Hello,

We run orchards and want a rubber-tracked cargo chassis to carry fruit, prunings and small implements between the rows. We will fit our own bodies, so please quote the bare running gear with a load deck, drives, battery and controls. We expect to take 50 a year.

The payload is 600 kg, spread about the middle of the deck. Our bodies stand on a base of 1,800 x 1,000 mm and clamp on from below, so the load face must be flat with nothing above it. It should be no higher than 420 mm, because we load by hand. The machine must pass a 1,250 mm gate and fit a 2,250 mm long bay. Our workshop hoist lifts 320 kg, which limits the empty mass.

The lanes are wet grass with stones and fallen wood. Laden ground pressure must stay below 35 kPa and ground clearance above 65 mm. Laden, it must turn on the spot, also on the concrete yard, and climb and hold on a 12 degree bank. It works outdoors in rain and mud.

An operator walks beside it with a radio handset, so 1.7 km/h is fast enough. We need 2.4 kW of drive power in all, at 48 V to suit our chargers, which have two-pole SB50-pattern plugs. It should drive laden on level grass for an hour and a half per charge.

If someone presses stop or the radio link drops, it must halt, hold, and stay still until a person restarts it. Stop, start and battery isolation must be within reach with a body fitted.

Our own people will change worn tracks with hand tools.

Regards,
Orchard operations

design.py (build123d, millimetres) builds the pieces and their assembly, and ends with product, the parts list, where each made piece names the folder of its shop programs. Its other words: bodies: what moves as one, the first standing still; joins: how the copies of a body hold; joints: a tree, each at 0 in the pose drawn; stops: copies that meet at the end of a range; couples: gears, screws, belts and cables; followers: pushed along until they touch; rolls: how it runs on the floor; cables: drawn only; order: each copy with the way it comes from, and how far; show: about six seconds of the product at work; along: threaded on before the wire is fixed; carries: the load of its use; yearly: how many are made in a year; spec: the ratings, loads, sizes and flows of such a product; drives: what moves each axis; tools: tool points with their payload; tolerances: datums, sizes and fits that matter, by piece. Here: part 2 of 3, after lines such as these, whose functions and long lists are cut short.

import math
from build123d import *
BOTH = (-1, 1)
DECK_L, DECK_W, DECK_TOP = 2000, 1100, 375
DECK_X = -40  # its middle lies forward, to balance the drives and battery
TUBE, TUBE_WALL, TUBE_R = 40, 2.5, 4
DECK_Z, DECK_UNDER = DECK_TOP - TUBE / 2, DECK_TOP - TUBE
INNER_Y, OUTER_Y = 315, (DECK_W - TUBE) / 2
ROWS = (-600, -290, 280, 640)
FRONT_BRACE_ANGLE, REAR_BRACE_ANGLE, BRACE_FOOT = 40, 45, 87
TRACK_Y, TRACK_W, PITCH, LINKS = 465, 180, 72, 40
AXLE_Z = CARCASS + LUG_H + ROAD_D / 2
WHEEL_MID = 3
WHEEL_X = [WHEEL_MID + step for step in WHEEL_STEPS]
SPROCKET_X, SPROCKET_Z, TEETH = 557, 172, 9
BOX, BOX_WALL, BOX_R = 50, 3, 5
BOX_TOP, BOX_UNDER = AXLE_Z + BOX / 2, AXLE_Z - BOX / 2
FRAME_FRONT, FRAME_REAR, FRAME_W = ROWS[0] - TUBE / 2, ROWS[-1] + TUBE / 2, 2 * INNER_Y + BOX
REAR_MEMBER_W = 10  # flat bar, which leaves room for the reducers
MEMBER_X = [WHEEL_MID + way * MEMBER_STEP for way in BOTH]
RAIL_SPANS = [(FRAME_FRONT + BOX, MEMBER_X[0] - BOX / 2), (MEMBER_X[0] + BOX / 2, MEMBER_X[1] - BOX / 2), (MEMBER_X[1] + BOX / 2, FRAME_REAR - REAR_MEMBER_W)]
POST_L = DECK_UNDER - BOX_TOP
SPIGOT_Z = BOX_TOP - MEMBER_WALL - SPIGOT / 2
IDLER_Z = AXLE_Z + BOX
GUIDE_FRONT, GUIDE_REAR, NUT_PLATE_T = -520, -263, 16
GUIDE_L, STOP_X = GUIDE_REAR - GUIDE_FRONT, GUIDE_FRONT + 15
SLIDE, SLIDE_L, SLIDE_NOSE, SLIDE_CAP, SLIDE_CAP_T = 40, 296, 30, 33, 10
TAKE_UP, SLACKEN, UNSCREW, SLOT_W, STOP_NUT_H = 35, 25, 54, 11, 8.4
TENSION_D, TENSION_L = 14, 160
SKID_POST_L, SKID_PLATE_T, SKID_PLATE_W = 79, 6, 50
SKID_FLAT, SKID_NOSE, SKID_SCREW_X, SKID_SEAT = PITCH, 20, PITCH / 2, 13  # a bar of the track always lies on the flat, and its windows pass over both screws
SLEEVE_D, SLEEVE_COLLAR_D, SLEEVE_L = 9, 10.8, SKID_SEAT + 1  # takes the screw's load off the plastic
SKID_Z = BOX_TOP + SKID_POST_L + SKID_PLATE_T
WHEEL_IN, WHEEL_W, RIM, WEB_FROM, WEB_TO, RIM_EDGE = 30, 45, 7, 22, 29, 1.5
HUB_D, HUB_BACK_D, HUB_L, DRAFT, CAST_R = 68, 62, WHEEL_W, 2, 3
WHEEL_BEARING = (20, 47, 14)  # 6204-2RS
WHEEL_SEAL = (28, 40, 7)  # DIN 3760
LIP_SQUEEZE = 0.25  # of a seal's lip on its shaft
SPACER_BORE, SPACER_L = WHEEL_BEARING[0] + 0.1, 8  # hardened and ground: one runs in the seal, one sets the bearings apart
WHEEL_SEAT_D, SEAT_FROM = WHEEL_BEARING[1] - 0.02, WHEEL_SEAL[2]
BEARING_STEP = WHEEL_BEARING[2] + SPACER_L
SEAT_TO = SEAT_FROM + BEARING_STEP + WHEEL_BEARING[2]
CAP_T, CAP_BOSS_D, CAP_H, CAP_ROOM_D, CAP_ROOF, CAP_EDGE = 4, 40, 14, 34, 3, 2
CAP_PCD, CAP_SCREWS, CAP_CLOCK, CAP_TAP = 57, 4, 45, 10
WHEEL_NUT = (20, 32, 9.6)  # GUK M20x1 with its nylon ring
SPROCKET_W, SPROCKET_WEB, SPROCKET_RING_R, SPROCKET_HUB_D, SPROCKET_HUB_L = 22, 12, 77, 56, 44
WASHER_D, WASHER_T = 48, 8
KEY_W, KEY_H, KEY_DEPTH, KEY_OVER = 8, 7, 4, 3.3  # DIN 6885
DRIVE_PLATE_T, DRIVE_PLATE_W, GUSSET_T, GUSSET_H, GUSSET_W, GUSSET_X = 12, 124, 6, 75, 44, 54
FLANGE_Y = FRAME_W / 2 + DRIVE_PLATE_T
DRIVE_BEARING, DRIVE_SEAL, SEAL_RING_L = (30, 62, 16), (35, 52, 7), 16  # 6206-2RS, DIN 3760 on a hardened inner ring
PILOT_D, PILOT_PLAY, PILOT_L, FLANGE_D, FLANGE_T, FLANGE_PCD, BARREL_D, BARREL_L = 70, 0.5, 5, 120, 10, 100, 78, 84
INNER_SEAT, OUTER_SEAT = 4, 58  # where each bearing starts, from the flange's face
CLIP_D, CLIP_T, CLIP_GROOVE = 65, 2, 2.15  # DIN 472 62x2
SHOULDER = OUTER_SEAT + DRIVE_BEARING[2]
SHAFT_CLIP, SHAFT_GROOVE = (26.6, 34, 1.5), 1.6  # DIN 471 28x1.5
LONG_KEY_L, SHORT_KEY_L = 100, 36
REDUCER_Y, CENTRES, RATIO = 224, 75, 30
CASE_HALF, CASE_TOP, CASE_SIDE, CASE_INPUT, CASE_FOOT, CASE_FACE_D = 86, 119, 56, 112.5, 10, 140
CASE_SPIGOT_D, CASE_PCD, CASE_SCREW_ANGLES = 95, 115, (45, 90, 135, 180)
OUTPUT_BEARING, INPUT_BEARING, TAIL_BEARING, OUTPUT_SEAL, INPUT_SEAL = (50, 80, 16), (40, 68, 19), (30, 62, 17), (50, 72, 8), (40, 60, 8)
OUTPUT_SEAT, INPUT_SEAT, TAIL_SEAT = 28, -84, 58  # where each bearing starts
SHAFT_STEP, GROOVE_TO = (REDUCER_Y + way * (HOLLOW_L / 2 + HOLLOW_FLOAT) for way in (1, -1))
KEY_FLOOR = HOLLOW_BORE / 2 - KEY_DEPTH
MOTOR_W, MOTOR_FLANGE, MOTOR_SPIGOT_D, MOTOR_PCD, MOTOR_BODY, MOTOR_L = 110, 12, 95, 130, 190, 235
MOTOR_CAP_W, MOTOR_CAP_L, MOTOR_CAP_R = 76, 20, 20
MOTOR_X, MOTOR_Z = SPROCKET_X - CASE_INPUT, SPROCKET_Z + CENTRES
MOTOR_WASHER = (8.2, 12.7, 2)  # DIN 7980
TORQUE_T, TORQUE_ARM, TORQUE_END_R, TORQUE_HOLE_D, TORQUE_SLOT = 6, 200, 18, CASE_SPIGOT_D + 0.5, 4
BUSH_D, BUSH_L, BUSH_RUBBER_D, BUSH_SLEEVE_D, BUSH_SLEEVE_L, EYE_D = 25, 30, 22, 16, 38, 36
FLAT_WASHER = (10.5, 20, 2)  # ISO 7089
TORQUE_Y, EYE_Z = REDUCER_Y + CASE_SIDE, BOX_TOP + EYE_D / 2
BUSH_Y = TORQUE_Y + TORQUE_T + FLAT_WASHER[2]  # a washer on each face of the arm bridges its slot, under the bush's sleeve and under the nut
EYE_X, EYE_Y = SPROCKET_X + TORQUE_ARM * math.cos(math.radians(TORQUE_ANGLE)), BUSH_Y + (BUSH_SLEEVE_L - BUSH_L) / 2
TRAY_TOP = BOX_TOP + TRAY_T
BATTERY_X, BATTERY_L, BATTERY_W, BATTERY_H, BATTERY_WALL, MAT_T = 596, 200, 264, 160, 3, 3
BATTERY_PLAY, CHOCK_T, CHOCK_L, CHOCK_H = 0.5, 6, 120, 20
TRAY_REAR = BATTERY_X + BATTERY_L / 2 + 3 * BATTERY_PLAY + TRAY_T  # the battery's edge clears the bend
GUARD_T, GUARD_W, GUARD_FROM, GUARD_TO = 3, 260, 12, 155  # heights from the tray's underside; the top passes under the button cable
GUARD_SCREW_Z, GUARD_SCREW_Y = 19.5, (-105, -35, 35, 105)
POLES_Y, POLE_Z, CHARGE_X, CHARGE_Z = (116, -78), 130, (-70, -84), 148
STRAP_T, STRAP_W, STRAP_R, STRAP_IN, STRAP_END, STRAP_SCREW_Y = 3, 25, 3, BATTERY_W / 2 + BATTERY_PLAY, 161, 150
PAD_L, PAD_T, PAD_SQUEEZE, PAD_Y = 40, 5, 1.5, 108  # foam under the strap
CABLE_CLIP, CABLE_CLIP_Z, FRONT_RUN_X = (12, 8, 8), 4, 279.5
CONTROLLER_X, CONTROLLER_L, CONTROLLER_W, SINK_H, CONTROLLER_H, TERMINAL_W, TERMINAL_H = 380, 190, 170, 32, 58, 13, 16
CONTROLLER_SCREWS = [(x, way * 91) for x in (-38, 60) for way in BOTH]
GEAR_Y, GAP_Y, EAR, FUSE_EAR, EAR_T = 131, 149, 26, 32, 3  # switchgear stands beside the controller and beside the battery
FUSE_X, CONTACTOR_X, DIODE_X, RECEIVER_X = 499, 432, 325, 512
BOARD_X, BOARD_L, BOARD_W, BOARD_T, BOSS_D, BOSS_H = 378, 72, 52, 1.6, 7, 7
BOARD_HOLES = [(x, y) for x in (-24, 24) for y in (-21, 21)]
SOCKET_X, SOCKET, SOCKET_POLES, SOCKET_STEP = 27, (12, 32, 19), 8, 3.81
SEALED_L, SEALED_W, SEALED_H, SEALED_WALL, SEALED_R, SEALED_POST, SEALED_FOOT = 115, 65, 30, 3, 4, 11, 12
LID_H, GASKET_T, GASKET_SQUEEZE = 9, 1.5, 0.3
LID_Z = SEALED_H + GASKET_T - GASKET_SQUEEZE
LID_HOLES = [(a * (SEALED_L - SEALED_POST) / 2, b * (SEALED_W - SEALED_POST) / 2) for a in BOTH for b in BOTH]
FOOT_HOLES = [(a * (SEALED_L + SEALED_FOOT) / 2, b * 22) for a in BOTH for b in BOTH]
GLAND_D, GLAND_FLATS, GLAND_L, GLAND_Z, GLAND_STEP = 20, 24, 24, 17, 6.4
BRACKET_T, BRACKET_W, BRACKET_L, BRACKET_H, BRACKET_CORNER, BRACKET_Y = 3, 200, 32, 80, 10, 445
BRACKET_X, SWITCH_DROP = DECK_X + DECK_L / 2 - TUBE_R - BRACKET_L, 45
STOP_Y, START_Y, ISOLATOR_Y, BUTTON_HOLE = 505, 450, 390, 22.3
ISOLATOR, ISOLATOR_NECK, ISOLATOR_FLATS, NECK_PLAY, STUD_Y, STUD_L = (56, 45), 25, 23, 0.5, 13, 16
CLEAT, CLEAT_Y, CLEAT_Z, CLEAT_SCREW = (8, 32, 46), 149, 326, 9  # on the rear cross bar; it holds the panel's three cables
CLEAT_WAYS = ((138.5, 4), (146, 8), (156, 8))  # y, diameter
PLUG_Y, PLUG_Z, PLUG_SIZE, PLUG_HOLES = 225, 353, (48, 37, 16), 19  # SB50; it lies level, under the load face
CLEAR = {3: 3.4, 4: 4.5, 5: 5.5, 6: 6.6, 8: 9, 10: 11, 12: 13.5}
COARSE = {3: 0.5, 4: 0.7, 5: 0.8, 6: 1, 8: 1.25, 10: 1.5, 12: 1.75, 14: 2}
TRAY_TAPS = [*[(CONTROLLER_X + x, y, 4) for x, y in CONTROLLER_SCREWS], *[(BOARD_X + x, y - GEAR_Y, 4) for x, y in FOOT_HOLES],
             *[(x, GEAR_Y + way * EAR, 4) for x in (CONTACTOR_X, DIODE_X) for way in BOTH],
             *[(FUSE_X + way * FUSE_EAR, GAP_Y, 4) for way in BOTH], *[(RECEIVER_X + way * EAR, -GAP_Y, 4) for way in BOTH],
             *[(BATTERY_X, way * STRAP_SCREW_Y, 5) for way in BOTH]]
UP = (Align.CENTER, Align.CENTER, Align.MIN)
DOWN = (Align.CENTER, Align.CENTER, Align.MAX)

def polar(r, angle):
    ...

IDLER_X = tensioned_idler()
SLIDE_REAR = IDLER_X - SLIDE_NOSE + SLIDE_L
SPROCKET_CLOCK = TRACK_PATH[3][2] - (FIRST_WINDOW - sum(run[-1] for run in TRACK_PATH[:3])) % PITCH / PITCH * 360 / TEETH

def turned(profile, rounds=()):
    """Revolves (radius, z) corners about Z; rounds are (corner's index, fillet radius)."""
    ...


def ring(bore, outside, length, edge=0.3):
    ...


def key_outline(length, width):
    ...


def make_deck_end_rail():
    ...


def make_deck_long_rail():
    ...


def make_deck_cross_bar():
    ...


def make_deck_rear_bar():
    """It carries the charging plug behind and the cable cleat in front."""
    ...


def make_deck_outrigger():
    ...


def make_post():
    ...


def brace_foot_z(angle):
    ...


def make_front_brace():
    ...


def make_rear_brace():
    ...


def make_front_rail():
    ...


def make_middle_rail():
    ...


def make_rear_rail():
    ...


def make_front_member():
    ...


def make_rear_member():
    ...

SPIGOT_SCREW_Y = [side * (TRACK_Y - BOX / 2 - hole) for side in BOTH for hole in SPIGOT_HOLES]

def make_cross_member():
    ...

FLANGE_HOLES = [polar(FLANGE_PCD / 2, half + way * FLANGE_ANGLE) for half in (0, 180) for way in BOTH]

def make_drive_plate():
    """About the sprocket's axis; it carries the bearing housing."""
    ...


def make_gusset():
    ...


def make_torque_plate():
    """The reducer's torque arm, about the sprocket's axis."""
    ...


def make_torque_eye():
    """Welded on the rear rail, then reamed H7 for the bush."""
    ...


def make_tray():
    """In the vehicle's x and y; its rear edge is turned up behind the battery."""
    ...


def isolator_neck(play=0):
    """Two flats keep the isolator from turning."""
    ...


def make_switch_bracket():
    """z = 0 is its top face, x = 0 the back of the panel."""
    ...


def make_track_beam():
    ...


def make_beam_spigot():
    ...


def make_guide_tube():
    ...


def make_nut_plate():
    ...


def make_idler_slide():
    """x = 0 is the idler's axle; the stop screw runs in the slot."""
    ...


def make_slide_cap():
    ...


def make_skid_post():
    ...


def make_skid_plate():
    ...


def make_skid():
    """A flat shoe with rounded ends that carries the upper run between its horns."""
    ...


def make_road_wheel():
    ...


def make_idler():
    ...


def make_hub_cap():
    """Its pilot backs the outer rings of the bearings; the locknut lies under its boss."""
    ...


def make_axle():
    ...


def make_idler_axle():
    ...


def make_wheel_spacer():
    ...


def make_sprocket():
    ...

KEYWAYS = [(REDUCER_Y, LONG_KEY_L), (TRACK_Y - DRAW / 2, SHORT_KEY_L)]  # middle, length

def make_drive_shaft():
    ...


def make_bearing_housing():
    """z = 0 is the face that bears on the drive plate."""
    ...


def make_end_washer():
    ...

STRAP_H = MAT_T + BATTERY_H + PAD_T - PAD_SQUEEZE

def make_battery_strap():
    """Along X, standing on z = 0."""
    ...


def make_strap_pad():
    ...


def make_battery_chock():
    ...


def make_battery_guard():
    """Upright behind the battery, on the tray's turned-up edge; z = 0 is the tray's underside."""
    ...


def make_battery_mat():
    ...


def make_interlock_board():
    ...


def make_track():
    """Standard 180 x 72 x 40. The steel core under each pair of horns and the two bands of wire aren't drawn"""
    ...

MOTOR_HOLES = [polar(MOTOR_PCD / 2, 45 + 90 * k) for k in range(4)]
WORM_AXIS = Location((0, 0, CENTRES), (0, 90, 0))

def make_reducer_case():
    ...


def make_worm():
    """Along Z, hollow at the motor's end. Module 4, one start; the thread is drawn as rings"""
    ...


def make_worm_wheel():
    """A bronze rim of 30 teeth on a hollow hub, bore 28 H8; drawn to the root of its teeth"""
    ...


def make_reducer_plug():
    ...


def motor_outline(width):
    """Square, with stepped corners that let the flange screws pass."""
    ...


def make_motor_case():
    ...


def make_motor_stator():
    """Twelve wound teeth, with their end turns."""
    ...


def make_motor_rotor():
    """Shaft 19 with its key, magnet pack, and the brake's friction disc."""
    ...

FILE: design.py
def make_motor_brake():
    """Armature and magnet of the spring-applied brake, on a rim round the disc."""
    return turned([(36, 0), (43, 0), (43, -38), (14, -38), (14, -16), (38, -16), (38, -15), (14, -15), (14, -9.3), (36, -9.3)])


def make_hall_board():
    with BuildPart() as board:
        Cylinder(48, 1.6, align=UP)
        Cylinder(17, 1.6, align=UP, mode=Mode.SUBTRACT)
        with PolarLocations(22, 3, angular_range=90):
            Box(3, 4, 24, align=UP)
    return board.part


LEAD_OUT, LEAD_STEP = 45, 9


def make_motor_cover():
    """Square over the brake, with a smaller end cap."""
    shoulder = MOTOR_BODY - MOTOR_L
    with BuildPart() as cover:
        extrude(motor_outline(MOTOR_W - 4), shoulder)
        chamfer(cover.edges().group_by(Axis.Z)[0], 1.5)
        with BuildSketch(Plane.XY.offset(shoulder)):
            RectangleRounded(MOTOR_CAP_W, MOTOR_CAP_W, MOTOR_CAP_R)
        extrude(amount=-MOTOR_CAP_L)
        fillet(cover.edges().group_by(Axis.Z)[0], 3)
        Cylinder(49, -shoulder - 3, align=DOWN, mode=Mode.SUBTRACT)
        Cylinder(MOTOR_CAP_W / 2 - 3, MOTOR_CAP_L - shoulder - 3, align=DOWN, mode=Mode.SUBTRACT)
        with BuildSketch(Plane.XY.offset(shoulder)):  # the block that the leads leave by
            with Locations((LEAD_OUT, 0)):
                RectangleRounded(11, 5 * LEAD_STEP + 4, 4)
        extrude(amount=-4)
    return cover.part


# ---------------------------------------------------------------- bought: electrics, standing on z = 0

def make_battery_case():
    with BuildPart() as case:
        Box(BATTERY_L, BATTERY_W, BATTERY_H - BATTERY_WALL, align=UP)
        fillet(case.edges().filter_by(Axis.Z), 4)
        with Locations((0, 0, BATTERY_WALL)):
            Box(BATTERY_L - 2 * BATTERY_WALL, BATTERY_W - 2 * BATTERY_WALL, BATTERY_H, align=UP, mode=Mode.SUBTRACT)
        with Locations(*[Location((-BATTERY_L / 2, y, POLE_Z), (0, -90, 0)) for y in POLES_Y]):
            Cylinder(8, 18, align=UP)
        with Locations(*[Location((x, BATTERY_W / 2, CHARGE_Z), (-90, 0, 0)) for x in CHARGE_X]):
            Cylinder(5, 6, align=UP)
    return case.part


def make_battery_lid():
    with BuildPart() as lid:
        with BuildSketch():
            RectangleRounded(BATTERY_L, BATTERY_W, 4)
        extrude(amount=BATTERY_WALL)
        fillet(lid.edges().group_by(Axis.Z)[-1], 2.5)
    return lid.part


CELL, CELL_POST = (96, 32, 132), 6


def make_cell_block():
    """Sixteen prismatic cells in series, bonded side by side."""
    length, width, height = CELL
    with BuildPart() as block:
        Box(2 * length - 2, 8 * width - 2, height - 4, align=UP)
        with GridLocations(length, width, 2, 8):
            Box(length - 1, width - 1, height, align=UP)
            with Locations((-30, 0, height), (30, 0, height)):
                Cylinder(7, CELL_POST, align=UP)
    return block.part


def make_protection_board():
    with BuildPart() as board:
        Box(150, 200, 1.6, align=UP)
        Box(70, 120, 11, align=UP)
    return board.part


def make_controller_base():
    with BuildPart() as base:
        Box(CONTROLLER_L, CONTROLLER_W, SINK_H, align=UP)
        with Locations((0, 0, EAR_T)), GridLocations(11, 0, 15, 1):  # cooling channels
            Box(8, CONTROLLER_W, SINK_H - EAR_T - 12, align=UP, mode=Mode.SUBTRACT)
        with Locations((0, 0, EAR_T + 2), (0, 0, SINK_H - 13)), GridLocations(CONTROLLER_L, 0, 2, 1):  # fins across both ends
            Box(16, CONTROLLER_W, 5, align=UP, mode=Mode.SUBTRACT)
        Box(CONTROLLER_L, CONTROLLER_W + 24, EAR_T, align=UP)
        with Locations(*CONTROLLER_SCREWS):
            Hole(CLEAR[4] / 2)
    return base.part


COVER_L, COVER_W = CONTROLLER_L - 6, CONTROLLER_W - 2 * TERMINAL_W


def make_controller_cover():
    with BuildPart() as cover:
        Box(COVER_L, COVER_W, CONTROLLER_H - SINK_H, align=UP)
        fillet(cover.edges().group_by(Axis.Z)[-1], 3)
        Box(COVER_L - 3, COVER_W - 3, CONTROLLER_H - SINK_H - 2, align=UP, mode=Mode.SUBTRACT)
    return cover.part


def make_controller_board():
    """Two bridges of six transistors, their capacitors and the processor."""
    with BuildPart() as board:
        Box(COVER_L - 8, COVER_W - 8, 1.6, align=UP)
        with GridLocations(24, 110, 6, 2):
            Box(10, 15, 6, align=UP)
        with GridLocations(26, 56, 4, 2):
            Cylinder(8, 21, align=UP)
        Box(14, 14, 3, align=UP)
    return board.part


POLE_STEP, PHASE_X, HALL_X, SUPPLY_X = 12, 8, -35, 82
COMMAND_X, COMMAND = -70, (14, 36, 10)


def terminal_block(poles, step):
    with BuildPart() as block:
        Box(poles * step + 2, TERMINAL_W, TERMINAL_H, align=UP)
        with Locations((0, 0, TERMINAL_H)), GridLocations(step, 0, poles, 1):
            Hole(step / 4, 3)
    return block.part


def make_phase_terminal():
    return terminal_block(3, POLE_STEP)


def make_supply_terminal():
    return terminal_block(1, 18)


def make_signal_socket():
    return terminal_block(6, 4)


def make_command_socket():
    """With its keyed plug, on top of the controller."""
    with BuildPart() as socket:
        Box(*COMMAND, align=UP)
        chamfer(socket.edges().group_by(Axis.Z)[-1], 1)
    return socket.part


def ears(reach=EAR, angle=90):
    with BuildPart() as foot:
        with BuildSketch():
            SlotCenterToCenter(2 * reach, 12, rotation=angle)
            with PolarLocations(reach, 2, angle):
                Circle(CLEAR[4] / 2, mode=Mode.SUBTRACT)
        extrude(amount=EAR_T)
    return foot.part


FUSE, CONTACTOR, DIODE, RECEIVER, CONTACT_BLOCK = (52, 26, 28), (50, 36, 48), (25, 38, 12), (38, 26, 18), (30, 36, 42)


def make_fuse_holder():
    with BuildPart() as holder:
        Box(*FUSE, align=UP)
        fillet(holder.edges().filter_by(Axis.Z), 3)
        add(ears(FUSE_EAR, 0))
    return holder.part


def make_contactor():
    with BuildPart() as contactor:
        Box(*CONTACTOR, align=UP)
        fillet(contactor.edges().filter_by(Axis.Z), 5)
        add(ears())
    return contactor.part


def make_bypass_diode():
    with BuildPart() as module:
        Box(*DIODE, align=UP)
        fillet(module.edges().filter_by(Axis.Z), 3)
        add(ears())
    return module.part


def make_receiver():
    with BuildPart() as receiver:
        Box(*RECEIVER, align=UP)
        fillet(receiver.edges().filter_by(Axis.Z), 3)
        with Locations((-12, -6, 0)):
            Cylinder(3, 75, align=UP)  # aerial
        add(ears(EAR, 0))
    return receiver.part


def make_board_socket():
    """An upright header with its coded plug; the wires enter from +x."""
    with BuildPart() as socket:
        Box(*SOCKET, align=UP)
        with Locations((0, 0, SOCKET[2])), GridLocations(0, SOCKET_STEP, 1, SOCKET_POLES):
            Hole(1.3, 2)
    return socket.part


def sealed_rim():
    """The walls of the board's box, with a post in each corner."""
    with BuildSketch() as rim:
        RectangleRounded(SEALED_L, SEALED_W, SEALED_R)
        Rectangle(SEALED_L - 2 * SEALED_WALL, SEALED_W - 2 * SEALED_POST, mode=Mode.SUBTRACT)
        Rectangle(SEALED_L - 2 * SEALED_POST, SEALED_W - 2 * SEALED_WALL, mode=Mode.SUBTRACT)
    return rim.sketch


def make_board_box():
    with BuildPart() as box:
        with BuildSketch():
            RectangleRounded(SEALED_L + 2 * SEALED_FOOT, SEALED_W, SEALED_R)
            with Locations(*FOOT_HOLES):
                Circle(CLEAR[4] / 2, mode=Mode.SUBTRACT)
        extrude(amount=EAR_T)
        extrude(sealed_rim(), SEALED_H)
        with Locations(*BOARD_HOLES):
            Cylinder(BOSS_D / 2, BOSS_H, align=UP)
        with Locations(*[(x, y, BOSS_H) for x, y in BOARD_HOLES]):
            Hole(3 / 2, 5.5)
        with Locations(*[(x, y, SEALED_H) for x, y in LID_HOLES]):
            Hole(4 / 2, 12)
        with Locations((0, 0, GLAND_Z)):
            Cylinder(GLAND_D / 2 + 0.1, SEALED_L, rotation=(0, 90, 0), mode=Mode.SUBTRACT)
    return box.part


def make_box_gasket():
    with BuildPart() as gasket:
        extrude(sealed_rim(), GASKET_T)
        with Locations(*LID_HOLES):
            Hole(CLEAR[4] / 2)
    return gasket.part


def make_box_lid():
    with BuildPart() as lid:
        with BuildSketch(Plane.XY.offset(LID_H)):
            RectangleRounded(SEALED_L, SEALED_W, SEALED_R)
        extrude(amount=-SEALED_WALL)
        fillet(lid.edges().group_by(Axis.Z)[-1], 1.5)
        extrude(sealed_rim(), LID_H - SEALED_WALL)
        with Locations(*LID_HOLES):
            Hole(CLEAR[4] / 2)
    return lid.part


def make_box_gland():
    """z = 0 is the outside of the wall; its rubber insert seals on four cables."""
    with BuildPart() as gland:
        add(hexagon(GLAND_FLATS, 5))
        add(turned([(7, -9), (GLAND_D / 2, -9), (GLAND_D / 2, 8), (11.5, 8), (11.5, GLAND_L - 4), (8, GLAND_L), (0, GLAND_L), (0, 12), (7, 12)]))
        with GridLocations(GLAND_STEP, GLAND_STEP, 2, 2):
            Hole(4 / 2)
    return gland.part


def make_stop_button():
    """z = 0 is the panel's face; collar and contact block come from behind."""
    return turned([(0, 32), (14, 31), (20, 27), (20, 21), (10, 18), (10, 10), (15, 10), (15, 0), (11, 0), (11, -14), (0, -14)])


def make_start_button():
    """It lies sunk in its bezel."""
    return turned([(0, 9), (11, 9), (11, 11), (13.5, 11), (14.5, 10), (14.5, 0), (11, 0), (11, -14), (0, -14)])


def make_contact_block():
    with BuildPart() as block:
        Box(*CONTACT_BLOCK, align=DOWN)
        Cylinder(11, 13, align=DOWN, mode=Mode.SUBTRACT)
    return block.part


def make_isolator():
    """z = 0 is the panel's face; two M8 studs under rubber boots stand on its back."""
    diameter, depth = ISOLATOR
    with BuildPart() as switch:
        with Locations((0, 0, -BRACKET_T)):
            Cylinder(diameter / 2, depth, align=DOWN)
        fillet(switch.edges().group_by(Axis.Z)[0], 4)
        extrude(isolator_neck(), 8, both=True)
        with Locations((0, 0, -BRACKET_T - depth)), GridLocations(0, 2 * STUD_Y, 1, 2):
            Cylinder(8, STUD_L, align=DOWN)
    return switch.part


def make_isolator_knob():
    """The ring nut that clamps the isolator to the panel, and the handle."""
    with BuildPart() as knob:
        Cylinder(19, 12, align=UP)
        Box(48, 12, 30, align=UP)
        fillet(knob.edges().group_by(Axis.Z)[-1], 3)
        Cylinder(ISOLATOR_NECK / 2, 9, align=UP, mode=Mode.SUBTRACT)
    return knob.part


def make_cable_cleat():
    """z = 0 lies on the cross bar, x points down from the screws; the cables snap in from below."""
    thickness, width, height = CLEAT
    drop = DECK_Z - CLEAT_Z
    with BuildPart() as cleat:
        with BuildSketch():
            with Locations((drop + 6 - height / 2, 0)):
                RectangleRounded(height, width, 2)
            with GridLocations(0, 2 * CLEAT_SCREW, 1, 2):
                Circle(CLEAR[4] / 2, mode=Mode.SUBTRACT)
            for y, d in CLEAT_WAYS:
                with Locations((drop, CLEAT_Y - y)):
                    Circle(d / 2 + 0.1, mode=Mode.SUBTRACT)
                    Rectangle(height, 0.75 * d, align=(Align.MIN, Align.CENTER), mode=Mode.SUBTRACT)
        extrude(amount=thickness)
    return cleat.part


def make_charging_plug():
    length, width, height = PLUG_SIZE
    with BuildPart() as plug:
        Box(length, width, height, align=UP)
        fillet(plug.edges().filter_by(Axis.X), 2)
        with Locations((-length / 2, 0, height / 2)), GridLocations(0, 16, 1, 2):
            Box(24, 13, 9, mode=Mode.SUBTRACT)
        with GridLocations(0, PLUG_HOLES, 1, 2):
            Hole(3.6 / 2)
    return plug.part


# ---------------------------------------------------------------- bought: standard parts

def socket_screw(d, length, head_d, head_h, key, button=False):
    r, tip = d / 2, min(0.6, 0.12 * d)
    head = [(head_d / 2, 0.15 * head_h), (0.45 * head_d, 0.42 * head_h), (0.34 * head_d, 0.76 * head_h), (0.2 * head_d, head_h)] if button else [(head_d / 2, 0.9 * head_h), (head_d / 2 - 0.1 * head_h, head_h)]
    with BuildPart() as screw:
        add(turned([(0, -length), (r - tip, -length), (r, tip - length), (r, 0), (head_d / 2, 0), *head, (0, head_h)]))
        with BuildSketch(Plane.XY.offset(head_h)):
            RegularPolygon(key / 2, 6, major_radius=False)
        extrude(amount=-0.55 * head_h, mode=Mode.SUBTRACT)
    return screw.part


def make_cap_screw(d, length):
    """ISO 4762"""
    head_d, key = {3: (5.5, 2.5), 4: (7, 3), 5: (8.5, 4), 6: (10, 5), 8: (13, 6), 10: (16, 8), 12: (18, 10)}[d]
    return socket_screw(d, length, head_d, d, key)


def make_button_screw(d, length):
    """ISO 7380"""
    return socket_screw(d, length, 1.9 * d, 0.55 * d, 0.6 * d, button=True)


def hexagon(flats, height):
    with BuildPart() as head:
        with BuildSketch():
            RegularPolygon(flats / 2, 6, major_radius=False)
        extrude(amount=height)
        add(turned([(0, 0), (flats / 2, 0), (flats / 2 + 2, 1.5), (flats / 2 + 2, height - 1.5), (flats / 2, height), (0, height)]), mode=Mode.INTERSECT)
    return head.part


def make_hex_screw(d, length):
    """ISO 4017"""
    with BuildPart() as screw:
        add(hexagon(*{10: (16, 6.4), 14: (21, 8.8)}[d]))
        Cylinder(d / 2, length, align=DOWN)
        chamfer(screw.edges().group_by(Axis.Z)[0], 0.6)
    return screw.part


def make_nut(d, flats, height):
    with BuildPart() as nut:
        add(hexagon(flats, height))
        Hole(d / 2)
    return nut.part


def make_lock_nut():
    """ISO 7040 M10"""
    with BuildPart() as nut:
        add(hexagon(16, 8.4))
        add(turned([(0, 8.4), (7.5, 8.4), (7.5, 10.3), (6.4, 11.4), (0, 11.4)]))
        Hole(10 / 2)
    return nut.part


def make_wheel_nut():
    """A slotted nut; its nylon ring lies under the rolled rim."""
    bore, outside, height = WHEEL_NUT[0] / 2, WHEEL_NUT[1] / 2, WHEEL_NUT[2]
    with BuildPart() as nut:
        add(turned([(bore, 0), (13.5, 0), (outside, 1.5), (outside, height - 3), (13.5, height - 3), (13.5, height - 1), (12.5, height), (bore, height)]))
        with PolarLocations(outside, 4):
            Box(4, 4, 2 * height, mode=Mode.SUBTRACT)
    return nut.part


def inner_ring_d(bearing):
    return bearing[0] + 0.32 * (bearing[1] - bearing[0])


def raceway(bearing, play=0):
    """The groove in which the balls run; it is drawn with straight flanks"""
    r, middle, half = inner_ring_d(bearing) / 2 + play, bearing[2] / 2, 0.1 * (bearing[1] - bearing[0])
    return [(r, middle - half), (r - half / 2, middle - half / 2), (r - half / 2, middle + half / 2), (r, middle + half)]


def make_inner_ring(bearing):
    bore, land, width, edge = bearing[0] / 2, inner_ring_d(bearing) / 2, bearing[2], 0.3
    return turned([(bore, edge), (bore + edge, 0), (land, 0), *raceway(bearing), (land, width), (bore + edge, width), (bore, width - edge)])


def make_outer_ring(bearing):
    """With its seals and its row of balls."""
    gap, rim, outside, width = inner_ring_d(bearing) / 2 + 0.3, bearing[1] / 2 - 3.5, bearing[1] / 2, bearing[2]
    return turned([(gap, 0.3), (rim, 0.3), (rim, 0), (outside, 0), (outside, width), (rim, width), (rim, width - 0.3), (gap, width - 0.3), *raceway(bearing, 0.3)[::-1]])


def make_lip_seal(seal):
    lip, outside, width = seal[0] / 2, seal[1] / 2, seal[2]
    return turned([(lip + 0.5, 0), (outside, 0), (outside, width), (outside - 2, width), (outside - 2, 2), (lip + 2.5, 2), (lip + 2.5, width - 1), (lip + 1, width - 1), (lip - LIP_SQUEEZE, width - 2.5)])


def make_circlip():
    with BuildPart() as clip:
        with BuildSketch():
            Circle(CLIP_D / 2)
            with Locations((1, 0)):
                Circle(CLIP_D / 2 - 4.5, mode=Mode.SUBTRACT)
            Rectangle(CLIP_D, 12, align=(Align.MIN, Align.CENTER), mode=Mode.SUBTRACT)
        extrude(amount=CLIP_T)
    return clip.part


def make_shaft_clip():
    groove, outside, thickness = SHAFT_CLIP
    with BuildPart() as clip:
        with BuildSketch():
            Circle(outside / 2)
            Circle(groove / 2, mode=Mode.SUBTRACT)
            Rectangle(outside, 4, align=(Align.MIN, Align.CENTER), mode=Mode.SUBTRACT)
        extrude(amount=thickness)
    return clip.part


def make_bush_rubber():
    with BuildPart() as rubber:
        Cylinder(BUSH_RUBBER_D / 2, BUSH_L, align=UP)
        Hole(BUSH_SLEEVE_D / 2)
    return rubber.part


def make_key(length):
    """DIN 6885 A, along Z, lying on x = 0."""
    with BuildPart() as key:
        with BuildSketch(Plane.YZ):
            add(key_outline(length, KEY_W))
        extrude(amount=KEY_H)
    return key.part


def make_skid_sleeve():
    bore, body, collar = CLEAR[6] / 2, SLEEVE_D / 2 - 0.05, SLEEVE_COLLAR_D / 2
    return turned([(bore, 0), (body, 0), (body, SKID_SEAT), (collar, SKID_SEAT), (collar, SLEEVE_L), (bore, SLEEVE_L)])


def make_cable_clip():
    """Self-adhesive; the cable snaps in from above and lies along X."""
    with BuildPart() as clip:
        Box(*CABLE_CLIP, align=UP)
        with Locations((0, 0, CABLE_CLIP_Z)):
            Cylinder(2.1, CABLE_CLIP[0], rotation=(0, 90, 0), mode=Mode.SUBTRACT)
            Box(CABLE_CLIP[0], 3, CABLE_CLIP[2], align=UP, mode=Mode.SUBTRACT)
    return clip.part


# ---------------------------------------------------------------- places

def across(x, y, z, way, clock=0):
    """Z along way * y; X at the angle clock, counted from the vehicle's +x up toward +z."""
    c, s = polar(1, clock)
    return Location(Plane((x, y, z), x_dir=(c, 0, s), z_dir=(0, way, 0)))


def lengthwise(x, y, z, way=1):
    """Z along way * x, X downward."""
    return Location(Plane((x, y, z), x_dir=(0, 0, -1), z_dir=(way, 0, 0)))


def on_shaft(side, y, way=1):
    """On the axis of a sprocket, y from the middle of the vehicle, turned with the sprocket."""
    return across(SPROCKET_X, side * y, SPROCKET_Z, side * way, SPROCKET_CLOCK + 360 / TEETH)


def in_housing(side, z, way=1):
    return across(SPROCKET_X, side * (FLANGE_Y + z), SPROCKET_Z, side * way)


def in_reducer(side):
    return Pos(SPROCKET_X, side * REDUCER_Y, SPROCKET_Z)


def in_motor(side, z=0):
    return lengthwise(MOTOR_X + z, side * REDUCER_Y, MOTOR_Z)


def in_eye(side, y, way=1):
    return across(EYE_X, side * y, EYE_Z, side * way)


def on_panel(y, z=0):
    return lengthwise(BRACKET_X + BRACKET_T + z, y, DECK_UNDER - SWITCH_DROP)


def brace_place(x, y, way, angle):
    return Pos(x, y, brace_foot_z(angle)) * Rot(0, 0, 90 - 90 * way) * Rot(0, -angle, 0)


CROSSWISE, UPRIGHT = Rot(0, 0, 90), Rot(0, -90, 0)
AXLES = [(x, side, AXLE_Z) for side in BOTH for x in WHEEL_X] + [(IDLER_X, side, IDLER_Z) for side in BOTH]
HUBS = [(x, side, z, way) for x, side, z in AXLES for way in BOTH]
ROAD_WHEELS = 4 * len(WHEEL_X)
HUB_PLACES = [across(x, side * TRACK_Y + way * WHEEL_IN, z, way, CAP_CLOCK) for x, side, z, way in HUBS]
BEARING_PLACES = [hub * Pos(0, 0, SEAT_FROM + k * BEARING_STEP) for hub in HUB_PLACES for k in (0, 1)]
SPIGOT_BOLTS = [(x, y) for y in SPIGOT_SCREW_Y for x in MEMBER_X]
BATTERY_AT = Pos(BATTERY_X, 0, TRAY_TOP + MAT_T)
CONTROLLER_AT = Pos(CONTROLLER_X, 0, TRAY_TOP)
TERMINAL_Y = (CONTROLLER_W - TERMINAL_W) / 2
SEALED_AT = Pos(BOARD_X, -GEAR_Y, TRAY_TOP)
BOARD_TOP = SEALED_AT * Pos(0, 0, BOSS_H + BOARD_T)
GLAND_PLACES = [SEALED_AT * lengthwise(way * SEALED_L / 2, 0, GLAND_Z, way) * CROSSWISE for way in BOTH]
CLIP_PLACES = [Pos(FRONT_RUN_X, y, TRAY_TOP) * CROSSWISE for y in (-40, 60)]
PLUG_AT = Location(Plane((FRAME_REAR, PLUG_Y, PLUG_Z), x_dir=(0, 1, 0), z_dir=(1, 0, 0)))
CLEAT_AT = lengthwise(FRAME_REAR - TUBE, CLEAT_Y, DECK_Z, -1)
FLIP = Rot(180, 0, 0)

if __name__ == "__main__":
    end_rail, long_rail, cross_bar, outrigger, post = make_deck_end_rail(), make_deck_long_rail(), make_deck_cross_bar(), make_deck_outrigger(), make_post()
    front_brace, rear_brace, cross_member = make_front_brace(), make_rear_brace(), make_cross_member()
    front_rail, middle_rail, rear_rail = make_front_rail(), make_middle_rail(), make_rear_rail()
    drive_plate, gusset, torque_plate, torque_eye = make_drive_plate(), make_gusset(), make_torque_plate(), make_torque_eye()
    bush_shell, bush_rubber, bush_sleeve = ring(BUSH_RUBBER_D, BUSH_D + 0.05, BUSH_L), make_bush_rubber(), ring(10.1, BUSH_SLEEVE_D, BUSH_SLEEVE_L)
    beam, spigot, guide, nut_plate, slide, slide_cap = make_track_beam(), make_beam_spigot(), make_guide_tube(), make_nut_plate(), make_idler_slide(), make_slide_cap()
    skid_post, skid_plate, skid, skid_sleeve, track = make_skid_post(), make_skid_plate(), make_skid(), make_skid_sleeve(), make_track()
    road_wheel, idler, hub_cap, road_axle, idler_axle, spacer = make_road_wheel(), make_idler(), make_hub_cap(), make_axle(), make_idler_axle(), make_wheel_spacer()
    wheel_inner, wheel_outer, wheel_seal, wheel_nut = make_inner_ring(WHEEL_BEARING), make_outer_ring(WHEEL_BEARING), make_lip_seal(WHEEL_SEAL), make_wheel_nut()
    sprocket, shaft, housing, end_washer = make_sprocket(), make_drive_shaft(), make_bearing_housing(), make_end_washer()
    seal_ring, shaft_clip = ring(DRIVE_BEARING[0], DRIVE_SEAL[0], SEAL_RING_L, 0.5), make_shaft_clip()
    drive_inner, drive_outer, drive_seal, circlip = make_inner_ring(DRIVE_BEARING), make_outer_ring(DRIVE_BEARING), make_lip_seal(DRIVE_SEAL), make_circlip()
    long_key, short_key, motor_washer = make_key(LONG_KEY_L), make_key(SHORT_KEY_L), ring(*MOTOR_WASHER, 0.1)
    tension_screw, tension_nut, stop_nut = make_hex_screw(TENSION_D, TENSION_L), make_nut(TENSION_D, 21, 7), make_nut(10, 16, STOP_NUT_H)
    reducer_case, worm, worm_wheel, reducer_plug = make_reducer_case(), make_worm(), make_worm_wheel(), make_reducer_plug()
    output_bearing, input_bearing, tail_bearing, motor_bearing = ring(*OUTPUT_BEARING), ring(*INPUT_BEARING), ring(*TAIL_BEARING), ring(*WHEEL_BEARING)
    output_seal, input_seal = make_lip_seal(OUTPUT_SEAL), make_lip_seal(INPUT_SEAL)
    motor_case, stator, rotor, brake, hall_board, motor_cover = make_motor_case(), make_motor_stator(), make_motor_rotor(), make_motor_brake(), make_hall_board(), make_motor_cover()
    phase_terminal, supply_terminal, signal_socket = make_phase_terminal(), make_supply_terminal(), make_signal_socket()
    board_socket, strap_pad, cable_clip, contact_block = make_board_socket(), make_strap_pad(), make_cable_clip(), make_contact_block()
    gland, gland_nut, flat_washer, lock_nut = make_box_gland(), make_nut(GLAND_D, GLAND_FLATS, 5), ring(*FLAT_WASHER, 0.1), make_lock_nut()
    m3x6, m3x20, m4x8, m4x12, m4x20, m5x8 = make_cap_screw(3, 6), make_cap_screw(3, 20), make_cap_screw(4, 8), make_cap_screw(4, 12), make_cap_screw(4, 20), make_cap_screw(5, 8)
    m6x20, m8x16, m8x25, m10x20, m10x65 = make_cap_screw(6, 20), make_cap_screw(8, 16), make_cap_screw(8, 25), make_cap_screw(10, 20), make_cap_screw(10, 65)
    m12x30, m5_button, m10x70 = make_cap_screw(12, 30), make_button_screw(5, 12), make_hex_screw(10, 70)
    assembly = Compound(children=[
        *[Pos(DECK_X + way * (DECK_L - TUBE) / 2, 0, DECK_Z) * CROSSWISE * end_rail for way in BOTH],  # Deck end rail
        *[Pos(DECK_X, y, DECK_Z) * long_rail for y in (-INNER_Y, INNER_Y, -OUTER_Y, OUTER_Y)],  # Deck long rail
        *[Pos(x, 0, DECK_Z) * CROSSWISE * cross_bar for x in ROWS[:-1]],  # Deck cross bar
        Pos(ROWS[-1], 0, DECK_Z) * CROSSWISE * make_deck_rear_bar(),  # Deck rear bar-1
        *[Pos(x, side * (INNER_Y + OUTER_Y) / 2, DECK_Z) * CROSSWISE * outrigger for side in BOTH for x in ROWS],  # Deck outrigger
        *[Pos(x, side * INNER_Y, BOX_TOP + POST_L / 2) * UPRIGHT * post for side in BOTH for x in ROWS],  # Post
        *[brace_place(FRAME_FRONT, side * INNER_Y, -1, FRONT_BRACE_ANGLE) * front_brace for side in BOTH],  # Front brace
        *[brace_place(FRAME_REAR, side * INNER_Y, 1, REAR_BRACE_ANGLE) * rear_brace for side in BOTH],  # Rear brace
        *[Pos(x, 0, AXLE_Z) * CROSSWISE * cross_member for x in MEMBER_X],  # Cross member
        Pos(FRAME_FRONT + BOX / 2, 0, AXLE_Z) * CROSSWISE * make_front_member(),  # Front member-1
        Pos(FRAME_REAR - REAR_MEMBER_W / 2, 0, AXLE_Z) * CROSSWISE * make_rear_member(),  # Rear member-1
        *[Pos(sum(RAIL_SPANS[0]) / 2, side * INNER_Y, AXLE_Z) * front_rail for side in BOTH],  # Front rail
        *[Pos(sum(RAIL_SPANS[1]) / 2, side * INNER_Y, AXLE_Z) * middle_rail for side in BOTH],  # Middle rail
        *[Pos(sum(RAIL_SPANS[2]) / 2, side * INNER_Y, AXLE_Z) * rear_rail for side in BOTH],  # Rear rail
        *[across(SPROCKET_X, side * (FLANGE_Y - DRIVE_PLATE_T / 2) + DRIVE_PLATE_T / 2, SPROCKET_Z, -1) * drive_plate for side in BOTH],  # Drive plate
        *[Pos(SPROCKET_X + way * GUSSET_X + side * GUSSET_T / 2, side * FRAME_W / 2, BOX_TOP) * Rot(0, 0, -90 * side) * Rot(90, 0, 0) * gusset for side in BOTH for way in BOTH],  # Gusset
        *[across(SPROCKET_X, side * (TORQUE_Y + TORQUE_T / 2) + TORQUE_T / 2, SPROCKET_Z, -1) * torque_plate for side in BOTH],  # Torque plate
        *[in_eye(side, EYE_Y) * torque_eye for side in BOTH],  # Torque eye
        *[in_eye(side, EYE_Y) * bush_shell for side in BOTH],  # Bush shell
        *[in_eye(side, EYE_Y) * bush_rubber for side in BOTH],  # Bush rubber

        *[in_eye(side, BUSH_Y) * bush_sleeve for side in BOTH],  # Bush sleeve
        *[in_eye(side, BUSH_Y + BUSH_SLEEVE_L) * m10x65 for side in BOTH],  # Torque screw
        *[in_eye(side, y, -1) * flat_washer for y in (TORQUE_Y, BUSH_Y) for side in BOTH],  # Torque washer
        *[in_eye(side, TORQUE_Y - FLAT_WASHER[2], -1) * lock_nut for side in BOTH],  # Torque nut
        Pos(0, 0, BOX_TOP) * make_tray(),  # Tray-1
        Pos(BRACKET_X, BRACKET_Y, DECK_UNDER) * make_switch_bracket(),  # Switch bracket-1
        *[Pos(WHEEL_MID, side * TRACK_Y, AXLE_Z) * beam for side in BOTH],  # Track beam
        *[Pos(x, side * (TRACK_Y - BOX / 2), SPIGOT_Z) * Rot(0, 0, -90 * side) * spigot for side in BOTH for x in MEMBER_X],  # Beam spigot
        *[Pos(x, y, BOX_UNDER - FLAT_WASHER[2]) * FLIP * m10x70 for x, y in SPIGOT_BOLTS],  # Spigot screw
        *[Pos(x, y, z) * flat_washer for z in (BOX_UNDER - FLAT_WASHER[2], BOX_TOP) for x, y in SPIGOT_BOLTS],  # Spigot washer
        *[Pos(x, y, BOX_TOP + FLAT_WASHER[2]) * lock_nut for x, y in SPIGOT_BOLTS],  # Spigot nut
        *[Pos((GUIDE_FRONT + GUIDE_REAR) / 2, side * TRACK_Y, IDLER_Z) * guide for side in BOTH],  # Guide tube
        *[lengthwise(GUIDE_REAR, side * TRACK_Y, IDLER_Z) * nut_plate for side in BOTH],  # Nut plate
        *[Pos(IDLER_X, side * TRACK_Y, IDLER_Z) * slide for side in BOTH],  # Idler slide
        *[lengthwise(SLIDE_REAR, side * TRACK_Y, IDLER_Z) * slide_cap for side in BOTH],  # Slide cap
        *[Pos(STOP_X, side * TRACK_Y, IDLER_Z + BOX / 2) * stop_nut for side in BOTH],  # Stop nut
        *[Pos(STOP_X, side * TRACK_Y, IDLER_Z + BOX / 2 + STOP_NUT_H) * m10x20 for side in BOTH],  # Stop screw
        *[lengthwise(SLIDE_REAR + SLIDE_CAP_T + TENSION_L, side * TRACK_Y, IDLER_Z) * tension_screw for side in BOTH],  # Tension screw
        *[lengthwise(GUIDE_REAR + NUT_PLATE_T, side * TRACK_Y, IDLER_Z) * tension_nut for side in BOTH],  # Tension locknut
        *[Pos(WHEEL_MID, side * TRACK_Y, BOX_TOP + SKID_POST_L / 2) * UPRIGHT * skid_post for side in BOTH],  # Skid post
        *[Pos(WHEEL_MID, side * TRACK_Y, SKID_Z - SKID_PLATE_T) * skid_plate for side in BOTH],  # Skid plate
        *[Pos(WHEEL_MID, side * TRACK_Y, SKID_Z) * skid for side in BOTH],  # Skid
        *[Pos(WHEEL_MID + way * SKID_SCREW_X, side * TRACK_Y, SKID_Z + SLEEVE_L) * m6x20 for side in BOTH for way in BOTH],  # Skid screw
        *[Pos(WHEEL_MID + way * SKID_SCREW_X, side * TRACK_Y, SKID_Z) * skid_sleeve for side in BOTH for way in BOTH],  # Skid sleeve
        *[across(x, side * TRACK_Y, AXLE_Z, side) * road_axle for side in BOTH for x in WHEEL_X],  # Axle
        *[across(IDLER_X, side * TRACK_Y, IDLER_Z, side) * idler_axle for side in BOTH],  # Idler axle
        *[place * Pos(0, 0, -SPACER_L) * spacer for place in BEARING_PLACES],  # Wheel spacer
        *[hub * road_wheel for hub in HUB_PLACES[:ROAD_WHEELS]],  # Road wheel
        *[hub * idler for hub in HUB_PLACES[ROAD_WHEELS:]],  # Idler
        *[hub * wheel_seal for hub in HUB_PLACES],  # Wheel seal
        *[place * wheel_inner for place in BEARING_PLACES],  # Wheel bearing inner
        *[place * wheel_outer for place in BEARING_PLACES],  # Wheel bearing outer
        *[hub * Pos(0, 0, SEAT_TO) * wheel_nut for hub in HUB_PLACES],  # Wheel nut
        *[hub * Pos(0, 0, HUB_L) * hub_cap for hub in HUB_PLACES],  # Hub cap
        *[hub * Pos(*polar(CAP_PCD / 2, k * 360 / CAP_SCREWS), HUB_L + CAP_T) * m5_button for hub in HUB_PLACES for k in range(CAP_SCREWS)],  # Cap screw
        *[Pos(0, side * TRACK_Y, 0) * track for side in BOTH],  # Track
        *[on_shaft(side, TRACK_Y) * sprocket for side in BOTH],  # Sprocket
        *[on_shaft(side, 0) * shaft for side in BOTH],  # Drive shaft
        *[on_shaft(side, KEYWAYS[0][0]) * Pos(KEY_FLOOR, 0, 0) * long_key for side in BOTH],  # Reducer key
        *[on_shaft(side, KEYWAYS[1][0]) * Pos(KEY_FLOOR, 0, 0) * short_key for side in BOTH],  # Sprocket key
        *[on_shaft(side, GROOVE_TO, -1) * shaft_clip for side in BOTH],  # Shaft clip
        *[on_shaft(side, FLANGE_Y + SHOULDER) * seal_ring for side in BOTH],  # Seal ring
        *[on_shaft(side, TRACK_Y + SPROCKET_HUB_L / 2) * end_washer for side in BOTH],  # End washer
        *[on_shaft(side, TRACK_Y + SPROCKET_HUB_L / 2 + WASHER_T) * m12x30 for side in BOTH],  # End screw
        *[in_housing(side, 0) * housing for side in BOTH],  # Bearing housing
        *[in_housing(side, z) * drive_inner for side in BOTH for z in (INNER_SEAT, OUTER_SEAT)],  # Drive bearing inner
        *[in_housing(side, z) * drive_outer for side in BOTH for z in (INNER_SEAT, OUTER_SEAT)],  # Drive bearing outer
        *[in_housing(side, INNER_SEAT - CLIP_T) * circlip for side in BOTH],  # Circlip
        *[in_housing(side, BARREL_L - 1, -1) * drive_seal for side in BOTH],  # Drive seal
        *[in_housing(side, FLANGE_T) * Pos(x, y, 0) * m10x20 for side in BOTH for x, y in FLANGE_HOLES],  # Housing screw
        *[in_reducer(side) * reducer_case for side in BOTH],  # Reducer case
        *[in_reducer(side) * WORM_AXIS * worm for side in BOTH],  # Worm
        *[on_shaft(side, REDUCER_Y) * worm_wheel for side in BOTH],  # Worm wheel
        *[across(SPROCKET_X, side * REDUCER_Y + way * OUTPUT_SEAT, SPROCKET_Z, way) * output_bearing for side in BOTH for way in BOTH],  # Output bearing
        *[across(SPROCKET_X, side * REDUCER_Y + way * (CASE_SIDE + 2), SPROCKET_Z, -way) * output_seal for side in BOTH for way in BOTH],  # Output seal
        *[in_reducer(side) * WORM_AXIS * Pos(0, 0, INPUT_SEAT) * input_bearing for side in BOTH],  # Input bearing
        *[in_reducer(side) * WORM_AXIS * Pos(0, 0, INPUT_SEAT - 12) * input_seal for side in BOTH],  # Input seal
        *[in_reducer(side) * WORM_AXIS * Pos(0, 0, TAIL_SEAT) * tail_bearing for side in BOTH],  # Tail bearing
        *[in_reducer(side) * WORM_AXIS * Pos(0, 0, CASE_HALF - 8) * reducer_plug for side in BOTH],  # Reducer plug
        *[across(SPROCKET_X, side * (TORQUE_Y + TORQUE_T), SPROCKET_Z, side, angle) * Pos(CASE_PCD / 2, 0, 0) * m8x16 for side in BOTH for angle in CASE_SCREW_ANGLES],  # Reducer screw
        *[in_motor(side) * motor_case for side in BOTH],  # Motor case
        *[in_motor(side) * stator for side in BOTH],  # Motor stator
        *[in_motor(side) * rotor for side in BOTH],  # Motor rotor
        *[in_motor(side, z) * motor_bearing for side in BOTH for z in (-18, -186)],  # Motor bearing
        *[in_motor(side, -166) * hall_board for side in BOTH],  # Hall board
        *[in_motor(side, -MOTOR_BODY) * brake for side in BOTH],  # Motor brake
        *[in_motor(side, -MOTOR_BODY) * motor_cover for side in BOTH],  # Motor cover
        *[in_motor(side, -MOTOR_FLANGE - MOTOR_WASHER[2]) * Pos(x, y, 0) * motor_washer for side in BOTH for x, y in MOTOR_HOLES],  # Motor washer
        *[in_motor(side, -MOTOR_FLANGE - MOTOR_WASHER[2]) * Pos(x, y, 0) * FLIP * m8x25 for side in BOTH for x, y in MOTOR_HOLES],  # Motor screw
        Pos(BATTERY_X - BATTERY_L / 2 - BATTERY_PLAY - CHOCK_T, 0, TRAY_TOP) * CROSSWISE * Rot(90, 0, 0) * make_battery_chock(),  # Battery chock-1
        Pos(BATTERY_X, 0, TRAY_TOP) * make_battery_mat(),  # Battery mat-1
        BATTERY_AT * make_battery_case(),  # Battery case-1
        BATTERY_AT * Pos(0, 0, BATTERY_H - BATTERY_WALL) * make_battery_lid(),  # Battery lid-1
        BATTERY_AT * Pos(0, 0, BATTERY_WALL) * make_cell_block(),  # Cell block-1
        BATTERY_AT * Pos(0, 0, BATTERY_WALL + CELL[2] + CELL_POST) * make_protection_board(),  # Protection board-1
        Pos(BATTERY_X, 0, TRAY_TOP) * CROSSWISE * make_battery_strap(),  # Battery strap-1
        *[Pos(BATTERY_X, way * PAD_Y, TRAY_TOP + STRAP_H - PAD_T) * strap_pad for way in BOTH],  # Strap pad
        *[Pos(x, y, TRAY_TOP + STRAP_T) * m5x8 for x, y, d in TRAY_TAPS if d == 5],  # Strap screw
        Pos(TRAY_REAR, 0, BOX_TOP) * make_battery_guard(),  # Battery guard-1
        *[lengthwise(TRAY_REAR + GUARD_T, y, BOX_TOP + GUARD_SCREW_Z) * m5x8 for y in GUARD_SCREW_Y],  # Guard screw
        CONTROLLER_AT * make_controller_base(),  # Controller base-1
        CONTROLLER_AT * Pos(0, 0, SINK_H) * make_controller_board(),  # Controller board-1
        CONTROLLER_AT * Pos(0, 0, SINK_H) * make_controller_cover(),  # Controller cover-1
        *[CONTROLLER_AT * Pos(PHASE_X, side * TERMINAL_Y, SINK_H) * phase_terminal for side in BOTH],  # Phase terminal
        *[CONTROLLER_AT * Pos(SUPPLY_X, side * TERMINAL_Y, SINK_H) * supply_terminal for side in BOTH],  # Supply terminal
        *[CONTROLLER_AT * Pos(HALL_X, side * TERMINAL_Y, SINK_H) * signal_socket for side in BOTH],  # Signal socket
        CONTROLLER_AT * Pos(COMMAND_X, 0, CONTROLLER_H) * make_command_socket(),  # Command socket-1
        Pos(FUSE_X, GAP_Y, TRAY_TOP) * make_fuse_holder(),  # Main fuse-1
        Pos(CONTACTOR_X, GEAR_Y, TRAY_TOP) * make_contactor(),  # Contactor-1
        Pos(DIODE_X, GEAR_Y, TRAY_TOP) * make_bypass_diode(),  # Bypass diode-1
        Pos(RECEIVER_X, -GAP_Y, TRAY_TOP) * make_receiver(),  # Receiver-1
        *[Pos(x, y, TRAY_TOP + EAR_T) * m4x8 for x, y, d in TRAY_TAPS if d == 4],  # Tray screw
        *[place * cable_clip for place in CLIP_PLACES],  # Cable clip
        SEALED_AT * make_board_box(),  # Board box-1
        SEALED_AT * Pos(0, 0, SEALED_H) * make_box_gasket(),  # Box gasket-1
        SEALED_AT * Pos(0, 0, LID_Z) * make_box_lid(),  # Box lid-1
        *[SEALED_AT * Pos(x, y, LID_Z + LID_H) * m4x20 for x, y in LID_HOLES],  # Lid screw
        *[place * gland for place in GLAND_PLACES],  # Box gland
        *[place * Pos(0, 0, -SEALED_WALL) * FLIP * gland_nut for place in GLAND_PLACES],  # Gland nut
        SEALED_AT * Pos(0, 0, BOSS_H) * make_interlock_board(),  # Interlock board-1
        *[BOARD_TOP * Pos(way * SOCKET_X, 0, 0) * Rot(0, 0, 90 - 90 * way) * board_socket for way in BOTH],  # Board socket
        *[BOARD_TOP * Pos(x, y, 0) * m3x6 for x, y in BOARD_HOLES],  # Board screw
        on_panel(STOP_Y) * make_stop_button(),  # Stop button-1
        on_panel(STOP_Y, -BRACKET_T) * contact_block,  # Contact block-1
        on_panel(START_Y) * make_start_button(),  # Start button-1
        on_panel(START_Y, -BRACKET_T) * contact_block,  # Start block-1
        on_panel(ISOLATOR_Y) * make_isolator(),  # Isolator-1
        on_panel(ISOLATOR_Y) * make_isolator_knob(),  # Isolator knob-1
        CLEAT_AT * make_cable_cleat(),  # Cable cleat-1
        *[CLEAT_AT * Pos(0, way * CLEAT_SCREW, CLEAT[0]) * m4x12 for way in BOTH],  # Cleat screw
        PLUG_AT * make_charging_plug(),  # Charging plug-1
        *[PLUG_AT * Pos(0, way * PLUG_HOLES / 2, PLUG_SIZE[2]) * m3x20 for way in BOTH],  # Plug screw
    ])


# ---------------------------------------------------------------- the product

def copies(piece, *numbers):
    return [f"{piece}-{k}" for k in numbers]


def each(piece, k, count):
    """The copies of a piece that belong to side or hub k, which has count of them."""
    return copies(piece, *range((k - 1) * count + 1, k * count + 1))


def made(name, material, finish):
    return {name: {"folder": name.lower().replace(" ", "_"), "material": material, "finish": finish}}


def unit(bought, parts):
    return {name: {"bought": bought, "material": material, "finish": finish, "grams": grams} for name, (material, finish, grams) in parts.items()}


def tapped(d, start, end, pitch=None):
    return {"male": False, "d": d, "pitch": pitch or COARSE[d], "from": list(start), "to": list(end)}


def bearing_seat(drawn, z, nominal, band):
    """A seat about Z that is held to a band on its bearing's size."""
    return {"at": [drawn / 2, 0, z], "size": [round(nominal + limit - drawn, 3) for limit in band]}


FRAME_PAINT, GEAR_PAINT, STEEL, ALLOY = "#3d434c paint", "#26272a paint", "mild steel S235", "aluminium 6061-T6"
PIECES = {}
for name in ("Deck end rail", "Deck long rail", "Deck cross bar", "Deck rear bar", "Deck outrigger", "Post", "Front brace", "Rear brace", "Cross member", "Front member",
             "Rear member", "Front rail", "Middle rail", "Rear rail", "Drive plate", "Gusset", "Torque plate", "Torque eye", "Tray", "Switch bracket", "Track beam", "Beam spigot",
             "Guide tube", "Nut plate", "Idler slide", "Slide cap", "Skid post", "Skid plate", "Battery chock", "Battery guard"):
    PIECES |= made(name, STEEL, FRAME_PAINT)
for name, material, finish in [
        ("Skid", "acetal (POM)", "#5a5048 plastic"), ("Axle", "structural steel S355", FRAME_PAINT), ("Idler axle", "structural steel S355", FRAME_PAINT),
        ("Road wheel", "cast iron", GEAR_PAINT), ("Idler", "cast iron", GEAR_PAINT), ("Hub cap", ALLOY, GEAR_PAINT), ("Sprocket", "ductile iron", GEAR_PAINT),
        ("Drive shaft", "alloy steel 42CrMo4", "blackened steel"), ("Wheel spacer", "steel C45", "blackened steel"), ("End washer", "steel C45", "zinc steel"),
        ("Bearing housing", "steel C45", GEAR_PAINT), ("Battery mat", "rubber EPDM", "black rubber"), ("Battery strap", STEEL, "zinc steel"),
        ("Strap pad", "foam", "black rubber"), ("Interlock board", "FR4", "green plastic")]:
    PIECES |= made(name, material, finish)
for name, size in {"Spigot screw": "ISO4017 M10x70", "Spigot washer": "ISO7089 M10", "Spigot nut": "ISO7040 M10", "Housing screw": "ISO4762 M10x20", "Stop screw": "ISO4762 M10x20",
                   "Torque screw": "ISO4762 M10x65", "Torque washer": "ISO7089 M10", "Torque nut": "ISO7040 M10", "Strap screw": "ISO4762 M5x8", "Guard screw": "ISO4762 M5x8", "Skid screw": "ISO4762 M6x20",
                   "Reducer screw": "ISO4762 M8x16", "Motor screw": "ISO4762 M8x25", "Tray screw": "ISO4762 M4x8", "Lid screw": "ISO4762 M4x20", "Board screw": "ISO4762 M3x6",
                   "Plug screw": "ISO4762 M3x20", "Cleat screw": "ISO4762 M4x12", "Cap screw": "ISO7380 M5x12", "End screw": "ISO4762 M12x30",
                   "Tension screw": f"ISO4017 M{TENSION_D}x{TENSION_L}", "Tension locknut": f"ISO4035 M{TENSION_D}"}.items():
    PIECES[name] = {"bought": size, "finish": "zinc steel"}
PIECES["Stop nut"] = {"bought": "ISO4032 M10", "finish": "steel"}
PIECES |= {name: {"bought": "BEARING 6204"} for name in ("Wheel bearing inner", "Wheel bearing outer")}

REDUCER_PARTS = {"Reducer case": ("aluminium", "#c3c7cc paint", 4200), "Worm": ("steel", "steel", 950), "Worm wheel": ("bronze", "bronze", 2650),
                 "Output bearing": ("steel", "steel", 260), "Output seal": ("rubber NBR", "black rubber", 25), "Input bearing": ("steel", "steel", 270),
                 "Input seal": ("rubber NBR", "black rubber", 16), "Tail bearing": ("steel", "steel", 290), "Reducer plug": ("rubber NBR", "black rubber", 25)}
MOTOR_PARTS = {"Motor case": ("aluminium", "#232427 paint", 1600), "Motor stator": ("copper", "copper", 3300), "Motor rotor": ("steel", "steel", 2150),
               "Motor bearing": ("steel", "steel", 105), "Hall board": ("FR4", "green plastic", 25), "Motor brake": ("steel", "zinc steel", 800),
               "Motor cover": ("aluminium", "#232427 paint", 350)}
BUSH_PARTS = {"Bush shell": ("steel", "zinc steel", 26), "Bush rubber": ("rubber NR", "black rubber", 6), "Bush sleeve": ("steel", "zinc steel", 36)}
BATTERY_PARTS = {"Battery case": ("ABS", "#c4b8a4 plastic", 700), "Battery lid": ("ABS", "#c9cbc8 plastic", 170), "Cell block": ("aluminium", "blue plastic", 11500),
                 "Protection board": ("FR4", "green plastic", 300)}
CONTROLLER_PARTS = {"Controller base": ("aluminium", "aluminium", 1300), "Controller board": ("FR4", "green plastic", 300), "Controller cover": ("aluminium", "#14779c paint", 200),
                    "Phase terminal": ("PA6", "#8fd19a plastic", 25), "Supply terminal": ("PA6", "#8fd19a plastic", 15), "Signal socket": ("PA6", "#8fd19a plastic", 6),
                    "Command socket": ("PA6", "black plastic", 8)}
PIECES |= unit("NMRV075 worm gearbox reducer 30:1, 230 N m, oil filled, bore 28", REDUCER_PARTS)
PIECES |= unit("brushless motor 110 frame 48 V 1200 W 1500 rpm with Hall sensors and 4 N m spring brake, IP65", MOTOR_PARTS)
PIECES |= unit("bonded rubber bush 10x25x30/38", BUSH_PARTS)
PIECES |= unit("LiFePO4 battery pack 48 V 30 Ah, 60 A and 120 A peak, IP65, with protection circuit and thermistor", BATTERY_PARTS)
PIECES |= unit("two-channel brushless motor controller 24-80 V, 2 x 60 A peak, with precharge, neutral start and a brake release contact", CONTROLLER_PARTS)
PIECES |= unit("ball bearing 6206-2RS 30x62x16", {"Drive bearing inner": ("steel", "steel", 65), "Drive bearing outer": ("steel", "steel", 135)})
PIECES |= unit("emergency stop switch 22 mm, latching mushroom, 1 NC, 60 V 3 A, IP67", {"Stop button": ("PA6", "red plastic", 35), "Contact block": ("PA6", "black plastic", 30)})
PIECES |= unit("push button switch 22 mm, 1 NO, 60 V 3 A, IP67", {"Start button": ("PA6", "green plastic", 20), "Start block": ("PA6", "black plastic", 30)})
PIECES |= unit("battery isolator switch 60 V 150 A, panel mounting, IP67", {"Isolator": ("PA6", "black plastic", 150), "Isolator knob": ("PA6", "black plastic", 25)})
PIECES |= unit("flanged enclosure 115x65x40 IP66 with brass inserts and two M20 knockouts",
               {"Board box": ("PC", "black plastic", 80), "Box gasket": ("rubber EPDM", "black rubber", 3), "Box lid": ("PC", "black plastic", 35)})
PIECES |= unit("cable gland M20x1.5 IP68 with locknut and an insert for four cables of 3 to 4 mm", {"Box gland": ("PA6", "black plastic", 9), "Gland nut": ("PA6", "black plastic", 2)})
